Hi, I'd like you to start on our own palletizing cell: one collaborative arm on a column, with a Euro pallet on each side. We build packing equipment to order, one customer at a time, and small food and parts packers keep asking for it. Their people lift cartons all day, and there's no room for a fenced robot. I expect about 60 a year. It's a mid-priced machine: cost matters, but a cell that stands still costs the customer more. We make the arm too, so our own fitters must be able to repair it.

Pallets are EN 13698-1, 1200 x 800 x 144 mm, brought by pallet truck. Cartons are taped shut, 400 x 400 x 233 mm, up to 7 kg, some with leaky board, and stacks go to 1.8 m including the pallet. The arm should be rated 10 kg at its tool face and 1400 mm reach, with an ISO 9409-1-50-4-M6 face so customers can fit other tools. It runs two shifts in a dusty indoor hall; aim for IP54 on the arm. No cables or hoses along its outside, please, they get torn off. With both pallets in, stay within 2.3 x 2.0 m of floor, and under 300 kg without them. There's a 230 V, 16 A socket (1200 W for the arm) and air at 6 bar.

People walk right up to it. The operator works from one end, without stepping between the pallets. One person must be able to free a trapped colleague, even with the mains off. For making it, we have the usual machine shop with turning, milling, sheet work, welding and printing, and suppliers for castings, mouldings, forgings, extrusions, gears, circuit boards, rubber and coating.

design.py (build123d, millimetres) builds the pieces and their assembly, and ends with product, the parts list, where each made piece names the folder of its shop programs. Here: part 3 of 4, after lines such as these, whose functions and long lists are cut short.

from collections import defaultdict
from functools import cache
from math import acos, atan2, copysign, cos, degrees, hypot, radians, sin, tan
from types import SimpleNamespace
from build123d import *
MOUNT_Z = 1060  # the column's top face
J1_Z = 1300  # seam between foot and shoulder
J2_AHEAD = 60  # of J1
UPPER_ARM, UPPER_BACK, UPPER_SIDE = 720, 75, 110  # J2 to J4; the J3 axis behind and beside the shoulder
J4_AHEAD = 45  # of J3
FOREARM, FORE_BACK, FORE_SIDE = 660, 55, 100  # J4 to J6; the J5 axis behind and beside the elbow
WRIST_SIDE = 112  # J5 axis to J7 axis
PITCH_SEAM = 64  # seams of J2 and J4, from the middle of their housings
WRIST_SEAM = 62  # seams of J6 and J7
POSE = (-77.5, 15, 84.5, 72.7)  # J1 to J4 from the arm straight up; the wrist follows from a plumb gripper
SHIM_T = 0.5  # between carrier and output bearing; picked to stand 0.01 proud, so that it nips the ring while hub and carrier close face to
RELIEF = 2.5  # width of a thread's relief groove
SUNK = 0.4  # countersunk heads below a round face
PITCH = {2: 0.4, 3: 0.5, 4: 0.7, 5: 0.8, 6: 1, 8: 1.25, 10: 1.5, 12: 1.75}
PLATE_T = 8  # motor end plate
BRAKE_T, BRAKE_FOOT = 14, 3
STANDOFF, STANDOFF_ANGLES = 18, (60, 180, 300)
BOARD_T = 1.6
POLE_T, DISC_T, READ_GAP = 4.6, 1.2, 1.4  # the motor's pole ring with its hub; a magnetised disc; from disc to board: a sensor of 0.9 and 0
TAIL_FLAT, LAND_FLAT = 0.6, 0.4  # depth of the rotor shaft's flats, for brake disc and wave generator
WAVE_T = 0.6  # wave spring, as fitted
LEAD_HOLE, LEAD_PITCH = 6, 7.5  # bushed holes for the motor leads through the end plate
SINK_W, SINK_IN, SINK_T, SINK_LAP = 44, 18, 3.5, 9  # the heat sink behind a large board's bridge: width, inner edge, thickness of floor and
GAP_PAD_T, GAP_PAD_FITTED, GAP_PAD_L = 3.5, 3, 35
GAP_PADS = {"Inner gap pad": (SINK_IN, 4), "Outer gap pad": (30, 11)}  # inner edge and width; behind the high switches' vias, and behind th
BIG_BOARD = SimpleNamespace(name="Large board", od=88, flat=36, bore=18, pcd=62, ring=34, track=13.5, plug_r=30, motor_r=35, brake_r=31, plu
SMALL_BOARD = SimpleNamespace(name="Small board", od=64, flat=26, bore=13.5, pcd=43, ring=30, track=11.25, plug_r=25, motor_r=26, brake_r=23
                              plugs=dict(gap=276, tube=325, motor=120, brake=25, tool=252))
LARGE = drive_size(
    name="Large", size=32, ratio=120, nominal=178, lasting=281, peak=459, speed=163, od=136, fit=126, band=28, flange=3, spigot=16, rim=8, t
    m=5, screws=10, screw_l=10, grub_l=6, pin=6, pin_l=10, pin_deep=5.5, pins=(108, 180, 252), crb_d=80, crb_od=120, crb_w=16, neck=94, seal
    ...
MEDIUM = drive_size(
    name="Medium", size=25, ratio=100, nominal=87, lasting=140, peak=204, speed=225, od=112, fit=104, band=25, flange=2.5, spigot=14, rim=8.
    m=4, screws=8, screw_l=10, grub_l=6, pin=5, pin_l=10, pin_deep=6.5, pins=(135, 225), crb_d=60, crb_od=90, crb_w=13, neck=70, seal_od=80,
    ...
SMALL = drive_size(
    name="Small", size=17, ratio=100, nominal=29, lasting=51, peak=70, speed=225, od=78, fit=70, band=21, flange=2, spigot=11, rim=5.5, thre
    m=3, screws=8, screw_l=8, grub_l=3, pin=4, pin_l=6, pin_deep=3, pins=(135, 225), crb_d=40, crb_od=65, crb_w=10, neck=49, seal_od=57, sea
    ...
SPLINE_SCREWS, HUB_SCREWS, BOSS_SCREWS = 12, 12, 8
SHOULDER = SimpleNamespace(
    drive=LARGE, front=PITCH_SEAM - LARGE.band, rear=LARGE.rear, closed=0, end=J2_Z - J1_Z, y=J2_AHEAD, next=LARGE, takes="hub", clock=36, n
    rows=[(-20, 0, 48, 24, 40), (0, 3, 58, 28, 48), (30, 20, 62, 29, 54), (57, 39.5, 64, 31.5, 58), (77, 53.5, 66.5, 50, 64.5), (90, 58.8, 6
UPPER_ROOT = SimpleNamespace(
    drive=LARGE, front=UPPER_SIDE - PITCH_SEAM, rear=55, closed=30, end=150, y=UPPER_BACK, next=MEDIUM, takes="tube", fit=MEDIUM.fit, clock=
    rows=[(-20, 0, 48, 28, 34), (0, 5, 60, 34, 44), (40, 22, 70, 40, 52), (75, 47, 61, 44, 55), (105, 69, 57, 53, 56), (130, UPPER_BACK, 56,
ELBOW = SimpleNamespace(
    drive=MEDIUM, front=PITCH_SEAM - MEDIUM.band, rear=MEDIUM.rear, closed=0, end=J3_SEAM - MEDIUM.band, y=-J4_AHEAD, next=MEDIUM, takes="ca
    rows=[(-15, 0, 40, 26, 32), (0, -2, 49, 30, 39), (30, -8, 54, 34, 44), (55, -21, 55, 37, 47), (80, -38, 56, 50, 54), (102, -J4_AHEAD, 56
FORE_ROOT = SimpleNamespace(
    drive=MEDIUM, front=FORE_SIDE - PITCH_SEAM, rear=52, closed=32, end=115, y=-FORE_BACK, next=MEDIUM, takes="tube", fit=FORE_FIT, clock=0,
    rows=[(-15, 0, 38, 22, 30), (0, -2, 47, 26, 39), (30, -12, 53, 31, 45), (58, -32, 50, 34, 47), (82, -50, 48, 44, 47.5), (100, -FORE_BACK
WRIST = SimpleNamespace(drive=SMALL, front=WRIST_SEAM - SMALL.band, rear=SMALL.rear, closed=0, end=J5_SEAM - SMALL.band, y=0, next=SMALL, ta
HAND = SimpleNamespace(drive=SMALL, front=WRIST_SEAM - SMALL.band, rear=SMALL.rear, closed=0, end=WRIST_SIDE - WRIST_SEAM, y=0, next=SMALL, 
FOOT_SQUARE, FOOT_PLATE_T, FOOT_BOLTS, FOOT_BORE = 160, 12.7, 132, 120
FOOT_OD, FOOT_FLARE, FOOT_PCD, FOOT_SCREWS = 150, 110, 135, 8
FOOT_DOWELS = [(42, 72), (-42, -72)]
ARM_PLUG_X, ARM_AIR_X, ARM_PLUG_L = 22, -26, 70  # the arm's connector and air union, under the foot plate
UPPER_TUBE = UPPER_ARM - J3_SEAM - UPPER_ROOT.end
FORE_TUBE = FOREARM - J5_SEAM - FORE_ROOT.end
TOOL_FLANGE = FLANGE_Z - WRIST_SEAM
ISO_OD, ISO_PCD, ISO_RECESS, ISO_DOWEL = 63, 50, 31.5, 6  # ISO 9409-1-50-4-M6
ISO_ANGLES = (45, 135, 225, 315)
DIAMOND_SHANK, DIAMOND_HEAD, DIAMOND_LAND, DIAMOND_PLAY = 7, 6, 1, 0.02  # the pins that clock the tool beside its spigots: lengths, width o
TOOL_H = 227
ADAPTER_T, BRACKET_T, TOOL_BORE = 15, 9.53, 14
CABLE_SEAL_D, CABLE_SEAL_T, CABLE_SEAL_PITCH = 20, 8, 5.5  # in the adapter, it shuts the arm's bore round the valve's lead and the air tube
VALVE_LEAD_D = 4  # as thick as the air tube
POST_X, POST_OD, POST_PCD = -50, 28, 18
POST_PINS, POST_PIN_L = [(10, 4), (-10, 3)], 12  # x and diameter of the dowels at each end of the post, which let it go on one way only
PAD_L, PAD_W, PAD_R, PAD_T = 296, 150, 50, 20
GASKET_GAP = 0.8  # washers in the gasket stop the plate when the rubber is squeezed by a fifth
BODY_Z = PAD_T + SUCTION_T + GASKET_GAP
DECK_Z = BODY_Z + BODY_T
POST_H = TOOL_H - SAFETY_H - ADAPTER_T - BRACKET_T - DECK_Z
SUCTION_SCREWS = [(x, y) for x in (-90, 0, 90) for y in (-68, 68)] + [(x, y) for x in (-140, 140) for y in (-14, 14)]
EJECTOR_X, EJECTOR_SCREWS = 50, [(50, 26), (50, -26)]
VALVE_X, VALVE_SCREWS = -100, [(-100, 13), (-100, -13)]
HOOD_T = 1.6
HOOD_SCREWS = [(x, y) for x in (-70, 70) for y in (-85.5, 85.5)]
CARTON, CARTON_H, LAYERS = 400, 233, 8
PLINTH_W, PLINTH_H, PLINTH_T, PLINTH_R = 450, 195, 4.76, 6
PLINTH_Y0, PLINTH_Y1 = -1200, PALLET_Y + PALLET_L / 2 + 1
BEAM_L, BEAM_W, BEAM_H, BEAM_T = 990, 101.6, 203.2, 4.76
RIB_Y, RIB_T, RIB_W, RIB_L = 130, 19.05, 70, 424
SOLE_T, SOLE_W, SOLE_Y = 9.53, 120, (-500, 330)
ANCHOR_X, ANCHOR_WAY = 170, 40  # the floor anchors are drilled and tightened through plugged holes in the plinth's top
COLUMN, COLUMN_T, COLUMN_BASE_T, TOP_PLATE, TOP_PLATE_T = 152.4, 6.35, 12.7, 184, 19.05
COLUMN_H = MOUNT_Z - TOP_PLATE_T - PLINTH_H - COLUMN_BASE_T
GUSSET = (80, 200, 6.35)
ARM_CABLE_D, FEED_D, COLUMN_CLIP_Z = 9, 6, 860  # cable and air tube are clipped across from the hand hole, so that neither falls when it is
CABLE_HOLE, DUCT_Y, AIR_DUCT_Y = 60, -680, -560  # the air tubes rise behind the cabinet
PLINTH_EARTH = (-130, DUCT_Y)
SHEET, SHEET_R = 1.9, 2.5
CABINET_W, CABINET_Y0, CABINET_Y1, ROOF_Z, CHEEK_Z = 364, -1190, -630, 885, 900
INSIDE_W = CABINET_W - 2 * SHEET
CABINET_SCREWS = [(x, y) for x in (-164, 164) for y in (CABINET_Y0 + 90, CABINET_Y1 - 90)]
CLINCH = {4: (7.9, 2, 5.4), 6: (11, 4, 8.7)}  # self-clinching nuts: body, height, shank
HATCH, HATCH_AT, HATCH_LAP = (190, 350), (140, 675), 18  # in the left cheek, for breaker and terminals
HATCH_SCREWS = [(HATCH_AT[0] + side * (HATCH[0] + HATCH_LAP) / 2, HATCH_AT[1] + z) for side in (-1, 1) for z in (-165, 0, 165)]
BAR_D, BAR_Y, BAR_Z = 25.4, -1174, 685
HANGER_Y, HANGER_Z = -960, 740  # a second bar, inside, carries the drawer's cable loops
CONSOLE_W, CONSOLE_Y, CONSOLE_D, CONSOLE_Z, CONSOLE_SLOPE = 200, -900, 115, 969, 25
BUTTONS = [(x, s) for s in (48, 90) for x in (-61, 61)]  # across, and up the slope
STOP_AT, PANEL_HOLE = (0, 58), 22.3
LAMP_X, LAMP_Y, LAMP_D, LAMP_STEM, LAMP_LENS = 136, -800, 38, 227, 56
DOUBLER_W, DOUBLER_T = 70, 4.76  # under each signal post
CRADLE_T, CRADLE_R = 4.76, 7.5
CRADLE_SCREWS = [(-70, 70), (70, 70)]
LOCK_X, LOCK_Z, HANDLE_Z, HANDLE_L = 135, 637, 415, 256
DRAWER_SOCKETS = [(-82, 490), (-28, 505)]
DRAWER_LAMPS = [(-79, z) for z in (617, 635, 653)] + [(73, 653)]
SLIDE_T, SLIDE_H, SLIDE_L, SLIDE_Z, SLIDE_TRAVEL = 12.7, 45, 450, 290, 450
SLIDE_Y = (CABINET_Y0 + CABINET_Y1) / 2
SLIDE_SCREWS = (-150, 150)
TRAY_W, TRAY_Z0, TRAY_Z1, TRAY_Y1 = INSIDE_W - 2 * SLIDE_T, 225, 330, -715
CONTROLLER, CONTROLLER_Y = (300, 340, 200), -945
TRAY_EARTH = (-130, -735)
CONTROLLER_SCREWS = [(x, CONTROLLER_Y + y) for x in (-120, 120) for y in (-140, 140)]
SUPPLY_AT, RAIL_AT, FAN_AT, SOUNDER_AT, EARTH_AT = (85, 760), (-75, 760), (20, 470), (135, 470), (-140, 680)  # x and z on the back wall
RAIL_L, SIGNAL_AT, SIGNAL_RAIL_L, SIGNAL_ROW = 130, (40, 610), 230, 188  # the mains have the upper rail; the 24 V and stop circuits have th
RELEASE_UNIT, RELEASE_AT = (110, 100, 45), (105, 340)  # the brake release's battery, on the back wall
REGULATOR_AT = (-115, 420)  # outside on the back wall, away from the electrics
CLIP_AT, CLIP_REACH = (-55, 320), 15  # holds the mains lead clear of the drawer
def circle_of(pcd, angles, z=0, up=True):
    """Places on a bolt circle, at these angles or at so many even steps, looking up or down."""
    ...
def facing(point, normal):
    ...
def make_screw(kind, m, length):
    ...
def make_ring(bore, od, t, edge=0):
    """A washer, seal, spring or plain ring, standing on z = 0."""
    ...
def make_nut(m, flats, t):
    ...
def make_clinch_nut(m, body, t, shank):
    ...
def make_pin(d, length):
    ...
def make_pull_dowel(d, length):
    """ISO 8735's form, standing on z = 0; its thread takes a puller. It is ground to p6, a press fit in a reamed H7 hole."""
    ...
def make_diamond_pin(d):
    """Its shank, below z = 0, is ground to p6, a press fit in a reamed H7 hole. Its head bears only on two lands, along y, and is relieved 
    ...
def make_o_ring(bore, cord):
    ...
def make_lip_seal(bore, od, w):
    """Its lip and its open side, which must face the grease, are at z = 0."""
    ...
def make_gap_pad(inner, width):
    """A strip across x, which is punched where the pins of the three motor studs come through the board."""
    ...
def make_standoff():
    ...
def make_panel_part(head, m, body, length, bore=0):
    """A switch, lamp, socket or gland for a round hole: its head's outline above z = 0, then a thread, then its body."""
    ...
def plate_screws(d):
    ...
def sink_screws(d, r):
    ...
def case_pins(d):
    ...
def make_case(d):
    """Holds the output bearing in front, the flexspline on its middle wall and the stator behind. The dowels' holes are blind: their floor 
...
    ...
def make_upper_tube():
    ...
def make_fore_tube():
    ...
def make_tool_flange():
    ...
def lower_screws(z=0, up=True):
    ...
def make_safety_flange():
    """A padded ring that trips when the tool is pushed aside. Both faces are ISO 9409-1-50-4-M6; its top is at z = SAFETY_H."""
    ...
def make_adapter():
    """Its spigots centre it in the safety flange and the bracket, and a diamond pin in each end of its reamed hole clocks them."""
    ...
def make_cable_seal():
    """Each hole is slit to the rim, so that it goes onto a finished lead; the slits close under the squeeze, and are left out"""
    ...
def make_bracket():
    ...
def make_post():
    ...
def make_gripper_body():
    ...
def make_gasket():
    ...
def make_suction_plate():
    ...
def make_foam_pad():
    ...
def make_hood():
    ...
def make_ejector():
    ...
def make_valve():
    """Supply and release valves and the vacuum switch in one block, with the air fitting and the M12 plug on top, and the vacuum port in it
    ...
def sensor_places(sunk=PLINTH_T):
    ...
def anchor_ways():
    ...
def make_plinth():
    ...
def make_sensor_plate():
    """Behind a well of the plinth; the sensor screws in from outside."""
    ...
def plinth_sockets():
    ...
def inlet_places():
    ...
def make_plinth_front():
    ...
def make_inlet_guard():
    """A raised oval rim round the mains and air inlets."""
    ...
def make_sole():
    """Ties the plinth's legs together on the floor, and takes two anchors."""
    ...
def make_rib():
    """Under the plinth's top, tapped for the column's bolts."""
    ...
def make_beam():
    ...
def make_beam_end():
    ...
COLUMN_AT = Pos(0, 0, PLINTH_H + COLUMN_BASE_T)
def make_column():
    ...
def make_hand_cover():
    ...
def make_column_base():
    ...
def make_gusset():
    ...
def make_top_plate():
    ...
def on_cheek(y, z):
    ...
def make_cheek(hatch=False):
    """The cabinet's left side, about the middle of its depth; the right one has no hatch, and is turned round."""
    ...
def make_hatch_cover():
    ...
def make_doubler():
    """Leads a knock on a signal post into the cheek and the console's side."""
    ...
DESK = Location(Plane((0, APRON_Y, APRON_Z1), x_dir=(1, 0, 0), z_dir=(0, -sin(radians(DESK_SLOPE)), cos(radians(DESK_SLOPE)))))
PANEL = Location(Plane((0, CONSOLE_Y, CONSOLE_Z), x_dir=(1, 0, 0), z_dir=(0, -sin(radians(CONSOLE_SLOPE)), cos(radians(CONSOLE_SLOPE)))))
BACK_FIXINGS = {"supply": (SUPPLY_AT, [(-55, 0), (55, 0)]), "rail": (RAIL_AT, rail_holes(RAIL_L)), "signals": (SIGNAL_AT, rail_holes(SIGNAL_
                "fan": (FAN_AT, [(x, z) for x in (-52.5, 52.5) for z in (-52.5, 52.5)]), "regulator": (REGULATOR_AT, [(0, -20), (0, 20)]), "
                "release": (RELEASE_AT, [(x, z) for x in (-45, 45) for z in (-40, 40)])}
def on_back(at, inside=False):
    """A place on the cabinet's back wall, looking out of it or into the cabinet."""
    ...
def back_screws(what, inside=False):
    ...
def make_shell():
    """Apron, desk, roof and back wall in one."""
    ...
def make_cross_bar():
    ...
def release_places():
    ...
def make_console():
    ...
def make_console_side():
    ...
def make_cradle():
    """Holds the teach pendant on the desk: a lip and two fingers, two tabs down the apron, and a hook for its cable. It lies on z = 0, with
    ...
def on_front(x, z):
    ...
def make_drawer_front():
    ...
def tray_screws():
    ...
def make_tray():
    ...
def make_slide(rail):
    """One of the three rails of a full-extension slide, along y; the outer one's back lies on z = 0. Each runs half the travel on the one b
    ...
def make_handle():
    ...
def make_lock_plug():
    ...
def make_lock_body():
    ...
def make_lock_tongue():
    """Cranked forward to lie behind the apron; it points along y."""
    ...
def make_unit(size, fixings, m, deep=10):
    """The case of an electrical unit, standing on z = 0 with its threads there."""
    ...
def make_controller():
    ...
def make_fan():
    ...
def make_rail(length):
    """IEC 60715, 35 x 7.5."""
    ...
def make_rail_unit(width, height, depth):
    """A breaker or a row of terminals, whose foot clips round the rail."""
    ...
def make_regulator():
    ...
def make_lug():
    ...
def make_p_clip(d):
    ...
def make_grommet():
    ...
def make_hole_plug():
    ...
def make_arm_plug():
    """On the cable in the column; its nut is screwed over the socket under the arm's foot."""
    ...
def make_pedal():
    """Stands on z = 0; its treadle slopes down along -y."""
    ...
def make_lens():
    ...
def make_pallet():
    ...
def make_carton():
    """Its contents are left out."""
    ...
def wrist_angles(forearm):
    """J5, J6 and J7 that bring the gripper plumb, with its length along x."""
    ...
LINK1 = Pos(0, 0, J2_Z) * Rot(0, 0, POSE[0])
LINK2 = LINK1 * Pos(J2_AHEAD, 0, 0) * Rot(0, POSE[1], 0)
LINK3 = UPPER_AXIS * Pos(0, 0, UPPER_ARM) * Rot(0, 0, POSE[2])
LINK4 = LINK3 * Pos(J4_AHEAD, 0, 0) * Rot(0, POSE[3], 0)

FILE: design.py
FORE_AXIS = LINK4 * Pos(-FORE_BACK, -FORE_SIDE, 0)
ANGLES = POSE + wrist_angles(FORE_AXIS)
LINK5 = FORE_AXIS * Pos(0, 0, FOREARM) * Rot(0, 0, ANGLES[4])
LINK6 = LINK5 * Rot(0, ANGLES[5], 0) * Pos(0, WRIST_SIDE, 0)
LINK7 = LINK6 * Rot(0, 0, ANGLES[6]) * Pos(0, 0, WRIST_SEAM)
GRIPPER = LINK7 * Pos(0, 0, TOOL_FLANGE + TOOL_H) * Rot(180, 0, 0)


def frame(link, origin, x, z):
    return link * Location(Plane(origin, x_dir=x, z_dir=z))


SHOULDER.at = frame(LINK1, (J2_AHEAD, 0, 0), (0, 0, -1), (0, 1, 0))
UPPER_ROOT.at = frame(LINK2, (0, UPPER_SIDE, 0), (0, 0, 1), (0, -1, 0))
ELBOW.at = frame(LINK3, (J4_AHEAD, 0, 0), (0, 0, -1), (0, -1, 0))
FORE_ROOT.at = frame(LINK4, (0, -FORE_SIDE, 0), (0, 0, 1), (0, 1, 0))
WRIST.at = frame(LINK5, (0, 0, 0), (0, 0, -1), (0, 1, 0))
HAND.at = frame(LINK6, (0, 0, 0), (0, -1, 0), (0, 0, 1))
FOOT_AT = Pos(0, 0, MOUNT_Z + FOOT_PLATE_T)
UPPER_TUBE_AT = UPPER_ROOT.at * neck_frame(UPPER_ROOT) * Rot(0, 0, -90)
FORE_TUBE_AT = FORE_ROOT.at * neck_frame(FORE_ROOT)
FLIP = Rot(180, 0, 0)


def axis(name, drive, case, hub, holder, output, way, limits):
    """case and hub: the frames of the drive's two halves; holder and output: their bodies; way: +1 where the drive's z is the joint's own direction."""
    return SimpleNamespace(name=name, drive=drive, case=case, hub=hub, holder=holder, output=output, way=way, limits=limits, rotor=name + " rotor")


TURNS, FOLDS = (-360, 360), (-70, 180)
AXES = [
    axis("J1", LARGE, Pos(0, 0, J1_Z), SHOULDER.at * neck_frame(SHOULDER) * FLIP, "station", "shoulder", 1, TURNS),
    axis("J2", LARGE, SHOULDER.at * Pos(0, 0, PITCH_SEAM) * Rot(0, 0, SHOULDER.clock), UPPER_ROOT.at * Pos(0, 0, UPPER_ROOT.front) * FLIP, "shoulder", "upper arm", 1, FOLDS),
    axis("J3", MEDIUM, ELBOW.at * neck_frame(ELBOW) * Pos(0, 0, MEDIUM.band), UPPER_TUBE_AT * Pos(0, 0, UPPER_TUBE) * FLIP, "elbow", "upper arm", -1, TURNS),
    axis("J4", MEDIUM, ELBOW.at * Pos(0, 0, PITCH_SEAM) * Rot(0, 0, ELBOW.clock), FORE_ROOT.at * Pos(0, 0, FORE_ROOT.front) * FLIP, "elbow", "forearm", -1, FOLDS),
    axis("J5", SMALL, WRIST.at * neck_frame(WRIST) * Pos(0, 0, SMALL.band) * Rot(0, 0, WRIST.neck_clock), FORE_TUBE_AT * Pos(0, 0, FORE_TUBE) * FLIP, "wrist", "forearm", -1, TURNS),
    axis("J6", SMALL, WRIST.at * Pos(0, 0, WRIST_SEAM), HAND.at * neck_frame(HAND) * FLIP, "wrist", "hand", 1, TURNS),
    axis("J7", SMALL, HAND.at * Pos(0, 0, WRIST_SEAM), LINK7, "hand", "tool", 1, TURNS),
]
LINKS = ["station", "shoulder", "upper arm", "elbow", "forearm", "wrist", "hand", "tool"]

# ================================================================ the list of pieces
PIECES, MAKERS = {}, {}
SILVER, ANODISED, BLACK = "#aab2bb paint", "#b4bcc4 anodised aluminium", "#161618 paint"
# Cut edges that a hand meets are broken before coating: by tumbling on small pieces, by a chamfer of 0.3 on large ones.
AL, AL7, STEEL, THIN = "aluminium 6061-T6", "aluminium 7075-T6", "mild steel S235", "steel DC01"


def made(name, material, finish, maker, *sizes, **more):
    PIECES[name], MAKERS[name] = dict(folder=name.lower().replace(" ", "_"), material=material, finish=finish, **more), (maker, sizes)


def bought(name, sold_as, maker, *sizes, **more):
    PIECES[name], MAKERS[name] = dict(bought=sold_as, **more), (maker, sizes)


def thread(m, at, z0, z1, male=False, pitch=None):
    return {"male": male, "d": m, "pitch": pitch or PITCH[m], "from": list((at * Pos(0, 0, z0)).position), "to": list((at * Pos(0, 0, z1)).position)}


def threads(places, m, depth):
    return [thread(m, at, 0, -depth) for at in places]


HERE, MIDDLE = Location(), Pos(0, SLIDE_Y, 0)

for d in (LARGE, MEDIUM, SMALL):
    n, g = d.name + " ", d.grams
    made(n + "case", AL7, ANODISED, make_case, d, threads=[thread(d.thread, HERE, d.z_bearing - 0.3, d.z_collar + RELIEF, True, 1)])
    made(n + "screw ring", AL, "#8d96a0 anodised aluminium", make_screw_ring, d, threads=[thread(d.thread, HERE, d.z_collar + 0.5, d.z_bearing - RELIEF, False, 1)])
    made(n + "hub", AL7, ANODISED, make_hub, d)
    made(n + "carrier", AL7, "aluminium", make_carrier, d)
    made(n + "end plate", AL, "aluminium", make_end_plate, d)
    made(n + "rotor shaft", "alloy steel 42CrMo4", "steel", make_rotor_shaft, d)
    made(n + "guide tube", AL, "aluminium", make_guide_tube, d)
    made(n + "tube bush", "acetal (POM)", "white plastic", make_tube_bush, d)
    made(n + "ring hub", AL, "aluminium", make_ring_hub, d)
    made(n + "cover", AL, ANODISED, make_cover, d)
    if d.sinks:
        made(n + "heat sink", AL, "aluminium", make_heat_sink, d)
    gear = f"strain wave reducer, large-bore high-torque cup set {d.size}, {d.ratio} to 1, {d.nominal} N m at 2000 rpm, {d.lasting} N m average load, {d.peak} N m peak"
    bought(n + "circular spline", gear, make_circular_spline, d, material="cast iron", finish="grey steel", grams=g["spline"])
    bought(n + "flexspline", gear, make_flexspline, d, material="alloy steel", finish="bright steel", grams=g["flex"])
    bought(n + "wave generator", gear, make_wave_generator, d, material="bearing steel", finish="bright steel", grams=g["wave"])
    roller = f"crossed roller bearing {d.crb_d} x {d.crb_od} x {d.crb_w}, split outer ring"
    bought(n + "roller outer ring", roller, make_bearing_ring, d, True, material="bearing steel", finish="ground steel", grams=g["outer"])
    bought(n + "roller inner ring", roller, make_bearing_ring, d, False, material="bearing steel", finish="ground steel", grams=g["inner"])
    bought(n + "shim", f"precision shim ring {d.crb_d} x {d.neck} x {SHIM_T}, steel, graded in steps of 0.01", make_ring, d.crb_d, d.neck, SHIM_T, material="steel", finish="bright steel", grams=g["shim"])
    ball = f"ball bearing {d.ball}-2RS, {d.shaft} x {d.ball_od} x {d.ball_w}, contact seals on both sides"  # the front one shuts the gear's grease off from the shaft's bore
    bought(n + "ball outer ring", ball, make_ball_ring, d, True, material="bearing steel", finish="ground steel", grams=round(0.6 * g["ball"], 1))
    bought(n + "ball inner ring", ball, make_ball_ring, d, False, material="bearing steel", finish="ground steel", grams=round(0.4 * g["ball"], 1))
    bought(n + "wave spring", f"wave spring for a {d.ball_od} mm bearing, 1.5 free", make_ring, d.ball_od - 4, d.ball_od - 0.4, WAVE_T, material="spring steel", finish="blackened steel", grams=round(d.ball_od / 45, 1))
    motor = f"frameless torque motor {d.motor} x {d.stack}, bore {d.drum}, {d.torque} N m, 48 V, fast winding"
    bought(n + "stator", motor, make_stator, d, material="laminated silicon steel and copper", finish="copper", grams=g["stator"])
    bought(n + "rotor", motor, make_ring, d.drum, d.gap - 1.2, d.stack, material="steel ring with neodymium magnets", finish="nickel", grams=g["rotor"])
    brake = f"slim spring-applied brake {d.hold} N m, 48 V {d.coil} W, bore {d.shaft} with flats, {d.brake} x {BRAKE_T}"
    bought(n + "brake body", brake, make_brake_body, d, material="steel", finish="blackened steel", grams=g["brake"])
    bought(n + "brake disc", brake, make_brake_disc, d, material="steel with friction lining", finish="grey steel", grams=g["disc"])
    # Poles of 1.5 mm (1.28 on the small ring) on a steel back: the other ring's field has fallen to under a thousandth at a sensor.
    ring = f"magnetic nonius encoder disc {d.board.ring}, axial, 32 and 31 pole pairs"
    bought(n + "motor pole ring", f"{ring}, on a steel hub, bore {d.shaft}, for a set screw M2", make_motor_pole_ring, d, material="steel", finish="blackened steel", grams=round((d.board.ring ** 2 - d.shaft ** 2) / 36),
           threads=threads(pole_screw(d, d.board.ring / 2), 2, (d.board.ring - d.shaft) / 2))
    bought(n + "output pole ring", f"{ring}, on a steel back, bore {disc_bore(d)}", make_ring, disc_bore(d), d.board.ring, DISC_T, material="steel", finish="blackened steel", grams=4)
    bought(n + "dowel", f"dowel pin with extraction thread, form of ISO 8735, {d.pin} p6 x {d.pin_l}", make_pull_dowel, d.pin, d.pin_l, material="hardened steel", finish="ground steel", grams=round(d.pin ** 2 * d.pin_l / 210, 1))
    bought(n + "output seal", f"rotary lip seal {d.neck} x {d.seal_od} x {d.seal_w}, NBR", make_lip_seal, d.neck, d.seal_od, d.seal_w, material="rubber NBR", finish="black rubber", grams=d.neck // 12)
    bought(n + "shaft seal", f"rotary lip seal {d.shaft + 1} x {d.lip_od} x {d.lip_w}, NBR", make_lip_seal, d.shaft + 1, d.lip_od, d.lip_w, material="rubber NBR", finish="black rubber", grams=2)
    bought(n + "cover seal", f"ORING {d.fit - 3}x1.5", make_o_ring, cover_groove(d)[0], 1.5)  # stretched onto its groove
for b in (BIG_BOARD, SMALL_BOARD):
    made(b.name, "FR4", "green", make_board, b)
bought("Standoff", f"hexagon standoff M3 x {STANDOFF}, male and female, steel", make_standoff, material="steel", finish="zinc steel", grams=3, threads=[thread(3, HERE, 0, -8, True), thread(3, HERE, STANDOFF, STANDOFF - 7)])
for name, (inner, width) in GAP_PADS.items():
    bought(name, f"soft thermal gap pad {GAP_PAD_L} x {width} x {GAP_PAD_T}, 6 W/m K, insulating, self-adhesive, die-cut", make_gap_pad, inner, width, material="silicone", finish="grey rubber", grams=round(GAP_PAD_L * width * GAP_PAD_T / 320, 1))
bought("Lead bush", "rubber grommet sleeve 4 x 6 x 8", make_ring, 4, LEAD_HOLE + 0.3, PLATE_T, 0.4, material="rubber EPDM", finish="black rubber", grams=0.2)
bought("Cable seal", f"multiple sealing insert for a cable gland, slit, {CABLE_SEAL_D} x {CABLE_SEAL_T}, two holes of {VALVE_LEAD_D}, NBR", make_cable_seal, material="rubber NBR", finish="black rubber", grams=3)
bought("Grommet", f"snap-in cable grommet for a {CABLE_HOLE} mm hole", make_grommet, material="rubber EPDM", finish="black rubber", grams=5)
bought("Hole plug", f"snap-in rubber plug for a {ANCHOR_WAY} mm hole", make_hole_plug, material="rubber EPDM", finish="black rubber", grams=5)
for name, size in (("Cable clip", 8), ("Arm cable clip", ARM_CABLE_D), ("Air tube clip", FEED_D)):
    bought(name, f"P-clip cable clamp {size} mm, band 12 wide, rubber-lined steel, M4", make_p_clip, size, material="steel", finish="zinc steel", grams=6)
bought("Earth stud", "ISO7380 M4x12", make_screw, "ISO7380", 4, 12)
bought("Earth lock washer", "serrated lock washer M4, DIN 6798 A", make_ring, 4.3, 8, 0.5, material="spring steel", finish="zinc steel", grams=0.15)
bought("Earth lug", "ring terminal M4 for 2.5 mm2", make_lug, material="copper", finish="tin", grams=1.3)
bought("Dowel", "ISO2338 6x20", make_pin, 6, 20)
for name in ("Tool dowel", "Adapter dowel"):
    bought(name, f"diamond locating pin, shank {ISO_DOWEL} p6 x {DIAMOND_SHANK}, head {ISO_DOWEL - DIAMOND_PLAY} x {DIAMOND_HEAD}", make_diamond_pin, ISO_DOWEL, material="hardened steel", finish="ground steel", grams=2.3)
for _, size in POST_PINS:
    bought(f"Post dowel {size}", f"ISO2338 {size}x{POST_PIN_L}", make_pin, size, POST_PIN_L)
for m, sizes in ((4, (4.3, 9, GASKET_GAP)), (10, (10.5, 20, 2)), (12, (13, 24, 2.5))):
    bought(f"Washer M{m}", f"ISO7089 M{m}", make_ring, *sizes)
for m, sizes in CLINCH.items():
    bought(f"Clinch nut M{m}", f"CLINCH M{m}", make_clinch_nut, m, *sizes)
bought("Ejector seal", "ORING 15x2", make_o_ring, 15, 2)
bought("Valve seal", "ORING 8x2", make_o_ring, 8, 2)
bought("Nut M4", "ISO4032 M4", make_nut, 4, 7, 3.2)

HOUSINGS = {"Shoulder housing": SHOULDER, "Upper arm root": UPPER_ROOT, "Elbow housing": ELBOW, "Forearm root": FORE_ROOT, "Wrist housing": WRIST, "Hand housing": HAND}
for name, k in HOUSINGS.items():
    made(name, "aluminium A356", SILVER, make_housing, k)
for name, maker in (("Foot", make_foot), ("Foot plate", make_foot_plate), ("Upper arm tube", make_upper_tube), ("Forearm tube", make_fore_tube), ("Tool flange", make_tool_flange),
                    ("Adapter", make_adapter), ("Bracket", make_bracket), ("Post", make_post), ("Gripper body", make_gripper_body), ("Suction plate", make_suction_plate)):
    made(name, AL, ANODISED, maker)
made("Gasket", "rubber NBR", "black rubber", make_gasket)
made("Foam pad", "foam", "#9aa2ab foam", make_foam_pad)
made("Hood", "ABS", "#aab2bb plastic", make_hood)
bought("Safety flange", "pressure-sensing safety flange, ISO 9409-1-50-4-M6, 24 V 1 W, two pulse-tested outputs, four-core lead", make_safety_flange, material="aluminium with a polyurethane pad", finish="#6f7a86 plastic", grams=750, threads=threads(lower_screws(up=False), 6, 14))
bought("Ejector", "three-stage vacuum ejector with silencer, sucks 320 l/min free and 50 l/min at 0.4 bar, on a feed of 80 l/min at 4.5 bar", make_ejector, material="PA6-GF30", finish="dark grey plastic", grams=260)
bought("Valve block", "solenoid valve block 24 V 2 W, 150 l/min, normally open, with timed release valve, vacuum switch, 4 mm push-in fitting and four-pole M12 plug", make_valve, material="aluminium", finish="#7d8792 anodised aluminium", grams=110)

for name, maker in (("Plinth", make_plinth), ("Plinth front", make_plinth_front), ("Inlet guard", make_inlet_guard), ("Sole", make_sole), ("Rib", make_rib), ("Cross beam", make_beam), ("Beam end", make_beam_end),
                    ("Column", make_column), ("Column base", make_column_base), ("Gusset", make_gusset), ("Top plate", make_top_plate), ("Cross bar", make_cross_bar),
                    ("Sensor plate", make_sensor_plate), ("Post doubler", make_doubler), ("Hand hole cover", make_hand_cover)):
    made(name, STEEL, BLACK, maker)
for name, maker in (("Cheek", make_cheek), ("Cabinet shell", make_shell), ("Console", make_console), ("Console side", make_console_side), ("Drawer front", make_drawer_front), ("Drawer tray", make_tray),
                    ("Hatch cover", make_hatch_cover)):
    made(name, THIN, BLACK, maker)
made("Hatch cheek", THIN, BLACK, make_cheek, True)
made("Pendant cradle", "aluminium 5052-H32", "#c9c9c6 paint", make_cradle)


def panel_part(name, sold_as, finish, grams, head, m, body, length, pitch=1, bore=0):
    bought(name, sold_as, make_panel_part, head, m, body, length, bore, material="PA6", finish=finish, grams=grams, threads=[thread(m, HERE, 0, -12, True, pitch)])


def panel_nut(m, flats, pitch=1):
    bought(f"Panel nut M{m}", f"panel nut M{m} x {pitch}", make_nut, m, flats, 3.5, material="brass", finish="nickel", grams=m // 4, threads=[thread(m, HERE, 0, 3.5, False, pitch)])


BEZEL = [(14.5, 0), (14.5, 5, 1), (11, 5), (11, 8, -2), (9, 8)]
panel_part("Green button", "illuminated push button 22 mm, 1 NO, 24 V", "#8fe3b0 plastic", 25, BEZEL, 22, 20, 34)
panel_part("White button", "illuminated push button 22 mm, 1 NO, 24 V", "#d8d8d4 plastic", 25, BEZEL, 22, 20, 34)
panel_part("Pedal socket", "panel socket 22 mm, 4 poles, 48 V 2 A, screw-locked", "black plastic", 30, [(14.5, 0), (14.5, 5, 1), (8, 5), (8, 14, 0.5), (5, 14)], 22, 20, 34)
bought("Release pedal", "hold-to-run foot switch 80 x 114 x 45, 2 NO, 48 V 2 A, on rubber feet, with 5 m lead and plug", make_pedal, material="PA6", finish="#e8b81c plastic", grams=600)
panel_part("Axis selector", "rotary selector switch 22 mm, off and 7 positions, coded, 48 V", "black plastic", 35, [(14.5, 0), (14.5, 5, 1), (10, 5), (9, 20, -2), (6, 20)], 22, 20, 34)
panel_part("Emergency stop", "emergency stop 22 mm, 40 mm mushroom, twist release, 2 NC", "#d8231c plastic", 45, [(14, 0), (14, 10), (11, 10), (11, 18), (20, 21), (20, 31, -5), (10, 32)], 22, 20, 42)
bought("Stop disc", "emergency stop backing disc, 75 mm", make_ring, PANEL_HOLE, 75, 1, material="PC", finish="#f6e52c plastic", grams=5)
LAMP = "signal post 38 mm, RGB LED, 24 V 2 W"
panel_part("Signal stem", LAMP, "#161618 plastic", 160, [(LAMP_D / 2, 0), (LAMP_D / 2, LAMP_STEM)], 22, 20, 14)
bought("Signal lens", LAMP, make_lens, material="PC", finish="#dfe3e4 plastic", grams=30)
panel_part("Sounder", "panel sounder 22 mm, 24 V 1 W", "black plastic", 25, [(14.5, 0), (14.5, 10, 2), (8, 10)], 22, 20, 36)
panel_part("Socket M12", "M12 panel socket, 5 poles", "nickel", 18, [(10, 0), (10, 3), (7, 3), (7, 13, 0.5), (5, 13)], 16, 12, 18, 1.5)
panel_part("Mains gland", "cable gland M20 for the 5 m mains lead, 230 V 16 A", "black plastic", 14, [(12, 0), (12, 6), (10, 6), (10, 9), (12, 9), (12, 22, -4), (6, 22)], 20, 18, 13, 1.5, 9)
panel_part("Air inlet", "bulkhead sleeve valve M20, 3/2, lockable, vents the cell when shut, push-in for 8 mm tube", "black plastic", 70, [(12, 0), (12, 5), (9, 5), (9, 12), (14, 12, 1), (14, 34, 1), (9, 34), (9, 40, 1), (6, 40)], 20, 16, 24, 1.5, 8)
panel_part("Service socket", "M12 service socket with cap, screw-in", "nickel", 20, [(12, 0), (12, 4), (10, 4), (10, 12, -2), (6, 12)], 12, 10, 16)
ARM_CONNECTOR = "hybrid connector M23, 2 poles of 30 A, earth and 12 signals, keyed, screw-in socket and cable plug"
panel_part("Arm socket", ARM_CONNECTOR, "nickel", 45, [(13, 0), (13, 4), (11.5, 4), (11.5, 20), (9, 20)], 20, 18, 20, 1.5)
bought("Arm plug", ARM_CONNECTOR, make_arm_plug, material="zinc", finish="nickel", grams=110)
panel_part("Air union", "bulkhead push-in reducing union M12, 6 mm tube to 4 mm tube", "nickel", 16, [(7.5, 0), (7.5, 4), (6, 4), (6, 14, 1), (FEED_D / 2, 14), (FEED_D / 2, 2)], 12, 10, 22, 1, 4)
panel_part("Tool socket", "M8 tool socket, 8 poles, screw-in", "nickel", 8, [(5.5, 0), (5.5, 3), (4, 3), (4, 11, 0.5), (3, 11)], 8, 6.5, 13)
panel_part("Pallet sensor", "diffuse photoelectric sensor M18, 50 mm range, 24 V", "black plastic", 25, [(11, 0), (11, 2.5), (9, 2.5)], 18, 16, 40)
panel_part("Drawer lamp", "LED indicator M6, 24 V", "#8a8c90 plastic", 2, [(3.8, 0), (3.8, 3, -2), (0.4, 3)], 6, 5, 16, 0.5)
for m, flats, pitch in ((22, 27, 1), (20, 24, 1.5), (19, 22, 1), (16, 19, 1.5), (6, 8, 0.5)):
    panel_nut(m, flats, pitch)
LOCK, SLIDE = "quarter-turn cam lock 19 mm", f"ball bearing slide {SLIDE_H} x {SLIDE_L}, full extension, 45 kg, hold-in"
bought("Lock body", LOCK, make_lock_body, material="zinc", finish="#5a5a5e chrome", grams=35, threads=[thread(19, HERE, 0, -16, True, 1)])
bought("Lock plug", LOCK, make_lock_plug, material="zinc", finish="#5a5a5e chrome", grams=18, threads=threads([Pos(0, 0, -19) * FLIP], 4, 9))
bought("Lock tongue", "cranked tongue for a cam lock", make_lock_tongue, material="steel", finish="zinc steel", grams=15)
bought("Slide outer", SLIDE, make_slide, "outer", material="steel", finish="zinc steel", grams=241, threads=threads(at_xy([(0, y) for y in SLIDE_SCREWS], 0, up=False), 4, 4))
bought("Slide middle", SLIDE, make_slide, "middle", material="steel", finish="zinc steel", grams=228)
bought("Slide inner", SLIDE, make_slide, "inner", material="steel", finish="zinc steel", grams=183, threads=threads(at_xy([(0, y * 0.8) for y in SLIDE_SCREWS], SLIDE_T), 4, 6.6))
bought("Handle", f"bow handle, {HANDLE_L} centres, M5", make_handle, material="aluminium", finish="#38383a plastic", grams=95, threads=threads(at_xy([(-HANDLE_L / 2, 0), (HANDLE_L / 2, 0)], 0, up=False), 5, 12))
bought("Controller", "robot controller, 230 V 1200 W in, 48 V out limited to 25 A, isolated 24 V tool port limited to 0.5 A, with safety relays, brake shunt and fan", make_controller, material="steel", finish="#4a4d52 paint", grams=14000,
       threads=threads(at_xy([(x, y - CONTROLLER_Y) for x, y in CONTROLLER_SCREWS], 0, up=False), 5, 10))
back_threads = lambda what: threads(at_xy(BACK_FIXINGS[what][1], 0, up=False), 4, 10)
bought("Supply", "enclosed power supply 230 V to 24 V, 108 W", make_unit, (129, 97, 30), BACK_FIXINGS["supply"][1], 4, material="aluminium", finish="aluminium", grams=340, threads=back_threads("supply"))
bought("Release unit", "brake release unit for seven axes, NiMH battery 12 V 2 Ah with 24 V charger, 48 V 1 A out through a diode and a fuse, CAN", make_unit, RELEASE_UNIT, BACK_FIXINGS["release"][1], 4,
       material="aluminium", finish="#4a4d52 paint", grams=650, threads=back_threads("release"))
bought("Fan", "filter fan 120 mm, 24 V 3 W", make_fan, material="PBT-GF30", finish="black plastic", grams=180, threads=back_threads("fan"))
for name, length in (("Mounting rail", RAIL_L), ("Signal rail", SIGNAL_RAIL_L)):
    bought(name, f"DIN rail 35 x 7.5, {length} long", make_rail, length, material="steel", finish="zinc steel", grams=round(0.35 * length))
bought("Breaker", "circuit breaker, 2 poles, 230 V 16 A, with rail clip", make_rail_unit, 36, 85, 72, material="PA6 V0", finish="white plastic", grams=230)
bought("Terminals", "row of 10 terminal blocks for mains and earth, 24 A, with rail clip", make_rail_unit, 56, 56, 48, material="PA6 V0", finish="grey plastic", grams=110)
bought("Signal terminals", "row of 36 terminal blocks with three clamps each, with rail clip", make_rail_unit, SIGNAL_ROW, 62, 42, material="PA6 V0", finish="grey plastic", grams=330)
bought("Regulator", "air filter regulator G1/8, 6 bar", make_regulator, material="aluminium", finish="#3f6fae plastic", grams=260, threads=back_threads("regulator"))
bought("Pallet", "Euro pallet EN 13698-1", make_pallet, material="pine", finish="pine", grams=22000, prop=True)
bought("Carton", f"carton {CARTON} x {CARTON} x {CARTON_H}", make_carton, material="card", finish="#988b91 card", grams=450, prop=True)
SCREW_NAMES = {"ISO4762": "Cap screw", "ISO7380": "Button screw", "ISO10642": "Sunk screw", "ISO4017": "Bolt", "ISO4026": "Set screw"}

# ================================================================ every copy, its body, its joins and its step
PLACES, BODIES, JOINS, ORDER = defaultdict(list), defaultdict(list), [], []
BODIES["station"] = []


def put(piece, at, body="station"):
    PLACES[piece].append(at)
    BODIES[body].append(f"{piece}-{len(PLACES[piece])}")
    return BODIES[body][-1]


def way(at, x=0, y=0, z=1):
    return [round(v, 6) for v in (at * Pos(x, y, z)).position - at.position]


def step(steps, copies, side=None, travel=60, **more):
    steps.append({"put": [copies] if isinstance(copies, str) else list(copies), **({"from": side, "travel": travel} if side else {}), **more})
    return copies


def group(name):
    ORDER.append({"group": name, "steps": []})
    return ORDER[-1]["steps"]


def join(kind, a, *others):
    JOINS.extend([a, b, kind] for b in others)


def screws(steps, kind, m, length, places, body="station"):
    """Screws at these places; those that go in the same way share a step."""
    piece, batches = f"{SCREW_NAMES[kind]} M{m}x{length}", defaultdict(list)
    bought(piece, f"{kind} M{m}x{length}", make_screw, kind, m, length)
    for at in places:
        batches[tuple(way(at))].append(put(piece, at, body))
    for side, copies in batches.items():
        step(steps, copies, list(side), length + 2)
    return [c for copies in batches.values() for c in copies]


def on(frame, places):
    return [frame * at for at in places]


def build_drive(a):
    """One cartridge, built aside from its rotor, its output and its case."""
    d, case, hub, front, rear = a.drive, a.case, a.hub, way(a.case), way(a.case, z=-1)
    fixed = lambda piece, z=0: put(f"{d.name} {piece}", case * Pos(0, 0, z), a.holder)
    spins = lambda piece, z=0: put(f"{d.name} {piece}", case * Pos(0, 0, z), a.rotor)
    turns = lambda piece, z=0: put(f"{d.name} {piece}", hub * Pos(0, 0, z), a.output)

    steps = group(a.name + " rotor")
    shaft = step(steps, spins("rotor shaft"))
    a.magnets = step(steps, spins("rotor", d.z_stack - d.stack), rear)
    rear_in, _ = step(steps, [spins("ball inner ring", d.z_rear), fixed("ball outer ring", d.z_rear)], rear)

    steps = group(a.name + " ring")
    ring = step(steps, fixed("screw ring"))
    seal = step(steps, fixed("output seal", d.z_lip - d.seal_w), front, 10)

    steps = group(a.name + " output")
    a.hub_copy = step(steps, turns("hub"))
    step(steps, f"@{a.name} ring", rear, 40)
    roller_in, roller_out = step(steps, [turns("roller inner ring"), fixed("roller outer ring")], rear, 40)
    step(steps, turns("shim", d.z_carrier - SHIM_T), rear, 20)  # picked once the ring's depth under the journal's end is measured
    carrier = step(steps, turns("carrier"), rear, 30)
    screws(steps, "ISO4762", d.hub_m, d.hub_l, on(hub, circle_of(d.hub_pcd, HUB_SCREWS, d.z_carrier + d.web)), a.output)
    step(steps, turns("wave spring", d.z_front), rear, 20)  # a dab of grease holds it
    a.spline = step(steps, turns("circular spline"), rear, 20)
    screws(steps, "ISO4762", d.m, d.spline_l, on(hub, circle_of(d.spline_pcd, SPLINE_SCREWS, d.z_teeth, up=False)), a.output)
    tube = step(steps, turns("guide tube"), rear, 50)

    steps = group(a.name + " board")
    join("press", step(steps, put(d.board.name, case * Pos(0, 0, d.z_board) * FLIP, a.holder)), step(steps, fixed("tube bush"), rear, 10))

    steps = group(a.name + " pole ring")
    join("glue", step(steps, put(f"{d.name} ring hub", case, a.output)), step(steps, put(f"{d.name} output pole ring", case * Pos(0, 0, d.z_disc), a.output), front, 10))

    steps = group(a.name + " drive")
    a.case_copy = step(steps, fixed("case"))
    if a.name in BARRELS:
        screws(steps, "ISO4026", d.m, d.grub_l, on(BARRELS[a.name].at, barrel_plugs(BARRELS[a.name])), a.holder)
    lip = step(steps, put(f"{d.name} shaft seal", case * Pos(0, 0, d.z_wall + d.lip_w) * FLIP, a.holder), rear)  # its lip toward the gear
    a.stator = step(steps, fixed("stator"), rear)
    a.flex = step(steps, fixed("flexspline"), front, 80)
    screws(steps, "ISO4762", d.boss_m, d.boss_l, on(case, circle_of(d.boss_pcd, BOSS_SCREWS, d.z_boss + d.boss_t)), a.holder)
    step(steps, f"@{a.name} rotor", rear, 110)  # it enters the seal from behind the lip, in a fitting sleeve that covers its flats
    plate = step(steps, fixed("end plate"), rear, 40)
    screws(steps, "ISO10642", 3, 8, on(case, plate_screws(d)), a.holder)
    join("press", plate, *step(steps, [put("Lead bush", at, a.holder) for at in on(case, lead_holes(d))], rear, 12))
    a.wave = step(steps, spins("wave generator"), front)
    # The front bearing is pressed by its inner ring, with the shaft's tail on an anvil. The output then slides over it while the rotor is turned, so that the teeth find each other.
    front_in, _ = step(steps, [spins("ball inner ring", d.z_front - d.ball_w), turns("ball outer ring", d.z_front - d.ball_w)], front, 20)
    step(steps, f"@{a.name} output", front, 150)
    step(steps, [spins("brake disc"), fixed("brake body")], rear, 40)
    step(steps, [put("Standoff", at, a.holder) for at in on(case, circle_of(d.board.pcd, STANDOFF_ANGLES, d.z_end - BRAKE_FOOT, up=False))], rear, 25)
    step(steps, spins("motor pole ring"), rear, 30)
    screws(steps, "ISO4026", 2, 4, on(case, pole_screw(d, d.shaft / 2 - TAIL_FLAT + 4)), a.rotor)
    for angle in d.sinks:
        at = case * Rot(0, 0, angle)
        sink = step(steps, put(f"{d.name} heat sink", at, a.holder), rear, 35)
        screws(steps, "ISO4762", 3, 12, on(case, sink_screws(d, d.shell + SINK_T)), a.holder)
        join("glue", sink, *step(steps, [put(pad, at * Pos(0, 0, d.z_sink), a.holder) for pad in GAP_PADS], rear, 10))  # their own adhesive
    step(steps, f"@{a.name} board", rear, 20)
    screws(steps, "ISO4762", 3, 6, on(case, circle_of(d.board.pcd, STANDOFF_ANGLES, d.z_board - BOARD_T, up=False)), a.holder)
    step(steps, f"@{a.name} pole ring", rear, 10)
    screws(steps, "ISO4026", 2, 4, on(case, ring_hub_screw(d, d.tube_seat / 2 + 4)), a.output)
    join("glue", shaft, a.magnets)  # retaining compound
    join("glue", tube, carrier)
    join("glue", a.case_copy, a.stator)
    join("press", shaft, rear_in, front_in)
    for seat, copy in ((ring, seal), (a.case_copy, lip), (a.hub_copy, roller_in)):
        join("press", seat, copy)


def seam(steps, a, body, link, places):
    """A link and a drive. The screws go in first; then the dowels pass freely through the link's wall, are pressed to the floor of their holes in the hub or case, and set in retaining compound."""
    d = a.drive
    seat, pins = (a.case_copy, on(a.case, case_pins(d))) if body == a.holder else (a.hub_copy, on(a.hub, hub_pins(d)))
    screws(steps, "ISO10642", d.m, d.screw_l, places, body)
    for at in pins:
        dowel = step(steps, put(d.name + " dowel", at * Pos(0, 0, -d.pin_deep), body), way(at), d.pin_l + 4)
        join("press", seat, dowel)
        join("glue", link, dowel)


def panel_mount(steps, piece, at, sheet, m, body="station", **nut_way):
    """A part goes into its hole from outside, and its nut on from behind."""
    copy = step(steps, put(piece, at, body), way(at), 50)
    nut = put(f"Panel nut M{m}", at * Pos(0, 0, -sheet - 3.5), body)
    step(steps, nut, **nut_way) if nut_way else step(steps, nut, way(at, z=-1), 45)
    return copy


def earth_stud(steps, at, path, body="station", sheet=SHEET):
    """A screw through the sheet, and on its bare inner face a serrated washer, the lug and a nut."""
    step(steps, put("Earth stud", at * Pos(0, 0, -sheet) * FLIP, body), way(at, z=-1), 15)
    for piece, z in (("Earth lock washer", 0), ("Earth lug", 0.5), ("Nut M4", 1.3)):
        step(steps, put(piece, at * Pos(0, 0, z), body), path=path)

def build_base():
    steps = group("base")
    plinth = step(steps, put("Plinth", HERE))
    ribs = step(steps, [put("Rib", Pos(0, y, PLINTH_H - PLINTH_T)) for y in (-RIB_Y, RIB_Y)], DOWN, 200)
    soles = step(steps, [put("Sole", Pos(0, y, 0)) for y in SOLE_Y], DOWN, 20)
    front = step(steps, put("Plinth front", HERE), NEAR, 20)
    guard = step(steps, put("Inlet guard", HERE), NEAR, 20)
    middle = Pos(0, PLINTH_Y1 + BEAM_W / 2, BEAM_H / 2)
    beam = step(steps, put("Cross beam", middle), FAR, 20)
    ends = [step(steps, put("Beam end", middle * Location(Plane((side * BEAM_L / 2, 0, 0), x_dir=(0, 1, 0), z_dir=(side, 0, 0)))), [side, 0, 0], 20) for side in (-1, 1)]
    join("weld", plinth, *ribs, *soles, front, beam)  # MIG fillets
    join("weld", beam, *ends)  # all round; the fillet fills the step between cap and tube, and takes the sawn edge with it
    join("weld", front, guard)
    for at in sensor_places():
        join("weld", plinth, step(steps, put("Sensor plate", at), way(at, z=-1), 20))
    join("press", plinth, *step(steps, [put("Clinch nut M6", at) for at in at_xy(CABINET_SCREWS, PLINTH_H - PLINTH_T, up=False)], DOWN, 15))
    for piece, at in [("Grommet", Pos(0, y, PLINTH_H)) for y in (DUCT_Y, AIR_DUCT_Y, 0)] + [("Hole plug", at) for at in anchor_ways()]:
        join("snap", step(steps, put(piece, at), UP, 15), plinth)
    earth_stud(steps, Pos(*PLINTH_EARTH, PLINTH_H), [[0, 0, 20]], sheet=PLINTH_T)
    for at in sensor_places():
        step(steps, put("Pallet sensor", at), way(at), 50)
    for piece, at, m in [("Socket M12", at, 16) for at in plinth_sockets()] + list(zip(("Mains gland", "Air inlet"), inlet_places(), (20, 20))):
        panel_mount(steps, piece, at, PLINTH_T, m)

    steps = group("column")
    z = PLINTH_H + COLUMN_BASE_T
    base = step(steps, put("Column base", Pos(0, 0, PLINTH_H)))
    column = step(steps, put("Column", COLUMN_AT), UP, 20)
    gussets = step(steps, [put("Gusset", Rot(0, 0, a) * Pos(COLUMN / 2, GUSSET[2] / 2, z) * Rot(90, 0, 0)) for a in (0, 90, 180, 270)], UP, COLUMN_H)
    top = step(steps, put("Top plate", Pos(0, 0, MOUNT_Z - TOP_PLATE_T)), UP, 20)
    join("weld", column, base, top, *gussets)
    join("weld", base, *gussets)
    join("press", top, *step(steps, [put("Dowel", at) for at in at_xy(FOOT_DOWELS, MOUNT_Z - 11)], UP, 20))


def build_cabinet():
    steps = group("cabinet")
    shell = step(steps, put("Cabinet shell", HERE))
    console = step(steps, put("Console", HERE), UP, 20)
    sides = [step(steps, put("Console side", Pos(x, 0, 0)), UP, 140) for x in (-CONSOLE_W / 2, CONSOLE_W / 2 - SHEET)]
    doublers = step(steps, [put("Post doubler", Pos(x, LAMP_Y, ROOF_Z - SHEET)) for x in (-LAMP_X, LAMP_X)], DOWN, 20)
    cheeks = [step(steps, put(piece, MIDDLE * Rot(0, 0, a)), [side, 0, 0], 40) for piece, a, side in (("Hatch cheek", 0, -1), ("Cheek", 180, 1))]
    bars = step(steps, put("Cross bar", Pos(0, BAR_Y, BAR_Z)), NEAR, 40), step(steps, put("Cross bar", Pos(0, HANGER_Y, HANGER_Z)), DOWN, 300)
    join("weld", shell, console, *sides, *cheeks, *doublers)  # TIG, stitched
    for doubler, cheek in zip(doublers, cheeks):
        join("weld", doubler, cheek)
    join("weld", console, *sides)
    for bar in bars:
        join("weld", bar, *cheeks)
    join("press", cheeks[0], *step(steps, [put("Clinch nut M4", MIDDLE * on_cheek(*p) * Pos(0, 0, -SHEET) * FLIP) for p in HATCH_SCREWS], [1, 0, 0], 10))
    inside = [[0, -90, 0], [0, 0, -330], [0, -520, 0]]  # off the back wall, down and out through the drawer's opening
    straight = [[0, -560, 0]]
    step(steps, put("Regulator", on_back(REGULATOR_AT) * Rot(0, 0, 180)), FAR, 20)
    screws(steps, "ISO7380", 4, 10, back_screws("regulator", inside=True))
    for what, piece, path in (("fan", "Fan", straight), ("supply", "Supply", inside), ("release", "Release unit", straight)):
        step(steps, put(piece, on_back(BACK_FIXINGS[what][0], True)), path=path)
        screws(steps, "ISO7380", 4, 10, back_screws(what))
    for what, piece, path, units in (("rail", "Mounting rail", inside, (("Breaker", -30), ("Terminals", 20))), ("signals", "Signal rail", straight, (("Signal terminals", 0),))):
        at = on_back(BACK_FIXINGS[what][0], True)
        rail = step(steps, put(piece, at), path=path)
        screws(steps, "ISO7380", 4, 8, back_screws(what))
        step(steps, [put("Nut M4", place * Pos(0, 0, 1)) for place in back_screws(what, inside=True)], path=path)
        for unit, x in units:
            join("snap", step(steps, put(unit, at * Pos(x, 0, 0)), path=path), rail)
    earth_stud(steps, on_back(EARTH_AT, True), inside)
    screws(steps, "ISO7380", 4, 8, back_screws("clip"))
    for piece, z in (("Cable clip", 0), ("Nut M4", 1.6)):
        step(steps, put(piece, on_back(CLIP_AT, True) * Pos(0, 0, z)), NEAR, 560)
    panel_mount(steps, "Sounder", on_back(SOUNDER_AT), SHEET, 22)
    for piece, at in zip(["Green button"] * 2 + ["White button"] * 2, at_xy(BUTTONS, 0)):
        panel_mount(steps, piece, PANEL * at, SHEET, 22, path=[way(PANEL, z=-33), [0, 0, -150]])
    step(steps, put("Stop disc", PANEL * Pos(*STOP_AT)), way(PANEL), 10)
    panel_mount(steps, "Emergency stop", PANEL * Pos(*STOP_AT, 1), SHEET + 1, 22, path=[way(PANEL, z=-40), [0, 0, -150]])
    for piece, at in zip(("Axis selector", "Pedal socket"), release_places()):
        panel_mount(steps, piece, at, SHEET, 22, path=[[0, -36, 0], [0, 0, -150]])
    for x in (-LAMP_X, LAMP_X):
        at = Pos(x, LAMP_Y, ROOF_Z)
        step(steps, [put("Signal stem", at), put("Signal lens", at * Pos(0, 0, LAMP_STEM))], UP, 30)
        step(steps, put("Panel nut M22", at * Pos(0, 0, -SHEET - DOUBLER_T - 3.5)), DOWN, 20)
    step(steps, put("Pendant cradle", DESK), way(DESK), 40)
    screws(steps, "ISO7380", 4, 12, on(DESK, at_xy(CRADLE_SCREWS, CRADLE_T)))
    step(steps, [put("Nut M4", at) for at in on(DESK, at_xy(CRADLE_SCREWS, -SHEET, up=False))], way(DESK, z=-1), 20)
    step(steps, put("Hatch cover", MIDDLE * on_cheek(*HATCH_AT)), [-1, 0, 0], 20)
    seats = [MIDDLE * on_cheek(*p) * Pos(0, 0, SHEET) for p in HATCH_SCREWS]
    step(steps, [put("Earth lock washer", at) for at in seats], [-1, 0, 0], 10)  # they bite through the coat, and earth the cover
    screws(steps, "ISO7380", 4, 8, [at * Pos(0, 0, 0.5) for at in seats])

    steps = group("drawer")
    tray = step(steps, put("Drawer tray", HERE, "drawer"))
    join("weld", tray, step(steps, put("Drawer front", HERE, "drawer"), NEAR, 20))
    for side, rail in zip((-1, 1), RAILS):
        at = Location(Plane((side * INSIDE_W / 2, SLIDE_Y, SLIDE_Z), x_dir=(0, 0, side), z_dir=(-side, 0, 0)))
        step(steps, [put("Slide outer", at), put("Slide middle", at, rail), put("Slide inner", at, "drawer")], [side, 0, 0], 20)
    screws(steps, "ISO7380", 4, 8, tray_screws(), "drawer")
    step(steps, put("Handle", on_front(0, HANDLE_Z), "drawer"), NEAR, 20)
    screws(steps, "ISO7380", 5, 10, [on_front(x, HANDLE_Z) * Pos(0, 0, -SHEET) * FLIP for x in (-HANDLE_L / 2, HANDLE_L / 2)], "drawer")
    for p in DRAWER_SOCKETS:
        panel_mount(steps, "Socket M12", on_front(*p), SHEET, 16, "drawer")
    for p in DRAWER_LAMPS:
        panel_mount(steps, "Drawer lamp", on_front(*p), SHEET, 6, "drawer")
    earth_stud(steps, Pos(*TRAY_EARTH, TRAY_Z0 + SHEET), [[0, 0, 150]], "drawer")
    for x, lock in zip((-LOCK_X, LOCK_X), LOCKS):
        at = on_front(x, LOCK_Z)
        step(steps, [put("Lock body", at, "drawer"), put("Lock plug", at, lock)], NEAR, 30)
        step(steps, put("Panel nut M19", at * Pos(0, 0, -SHEET - 3.5), "drawer"), FAR, 30)
        step(steps, put("Lock tongue", at, lock), FAR, 30)
        screws(steps, "ISO7380", 4, 8, [at * Pos(0, 0, -21) * FLIP], lock)
    step(steps, put("Controller", Pos(0, CONTROLLER_Y, TRAY_Z0 + SHEET), "drawer"), UP, 450)
    screws(steps, "ISO7380", 5, 10, at_xy(CONTROLLER_SCREWS, TRAY_Z0, up=False), "drawer")


def under_foot(x):
    return facing((x, 0, MOUNT_Z), (0, 0, -1))


def build_foot():
    """J1's leads are put on from below while the foot is open; the plate then closes it."""
    steps = group("foot plate")
    step(steps, put("Foot plate", Pos(0, 0, MOUNT_Z)))
    step(steps, put("Air union", under_foot(ARM_AIR_X)), DOWN, 30)
    step(steps, put("Arm socket", under_foot(ARM_PLUG_X)), DOWN, 30)

    steps, at = group("foot"), FOOT_AT * foot_socket()[0]
    foot = step(steps, put("Foot", FOOT_AT))
    step(steps, put("Service socket", at), way(at), 25)
    step(steps, "@J1 drive", UP, 165)
    seam(steps, AXES[0], "station", foot, on(FOOT_AT, foot_screws()))
    step(steps, "@foot plate", DOWN, 20)
    screws(steps, "ISO10642", 6, 20, circle_of(FOOT_PCD, FOOT_SCREWS, MOUNT_Z + SUNK, up=False))


def build_gripper():
    steps, up, down = group("gripper"), way(GRIPPER), way(GRIPPER, z=-1)
    at = lambda z, x=0: GRIPPER * Pos(x, 0, z)
    step(steps, put("Gripper body", at(BODY_Z), "tool"))
    step(steps, put("Gasket", at(BODY_Z - GASKET_GAP), "tool"), down, 10)
    step(steps, [put("Washer M4", place, "tool") for place in on(GRIPPER, at_xy(SUCTION_SCREWS, BODY_Z - GASKET_GAP))], down, 10)
    plate = step(steps, put("Suction plate", at(PAD_T), "tool"), down, 10)
    screws(steps, "ISO10642", 4, 12, on(GRIPPER, at_xy(SUCTION_SCREWS, PAD_T, up=False)), "tool")
    join("glue", plate, step(steps, put("Foam pad", GRIPPER, "tool"), down, 10))  # adhesive film
    step(steps, [put("Ejector seal", at(DECK_Z + 0.8, EJECTOR_X), "tool"), put("Valve seal", at(DECK_Z + 0.8, VALVE_X), "tool")], up, 10)
    step(steps, [put("Ejector", at(DECK_Z, EJECTOR_X), "tool"), put("Valve block", at(DECK_Z, VALVE_X), "tool")], up, 20)
    screws(steps, "ISO4762", 4, 14, on(GRIPPER, at_xy(EJECTOR_SCREWS + VALVE_SCREWS, DECK_Z + 6)), "tool")
    step(steps, put("Hood", at(DECK_Z), "tool"), up, 110)
    screws(steps, "ISO7380", 4, 10, on(GRIPPER, at_xy(HOOD_SCREWS, DECK_Z + HOOD_T)), "tool")

    steps = group("post")
    post = step(steps, put("Post", at(DECK_Z, POST_X), "tool"))
    for z, side in ((DECK_Z, down), (DECK_Z + POST_H, up)):
        join("press", post, *step(steps, [put(f"Post dowel {d}", at(z - POST_PIN_L / 2, POST_X + x), "tool") for x, d in POST_PINS], side, 10))
    step(steps, put("Bracket", at(DECK_Z + POST_H), "tool"), up, 20)
    screws(steps, "ISO4762", 5, 20, on(at(DECK_Z + POST_H, POST_X), circle_of(POST_PCD, ISO_ANGLES, BRACKET_T)), "tool")
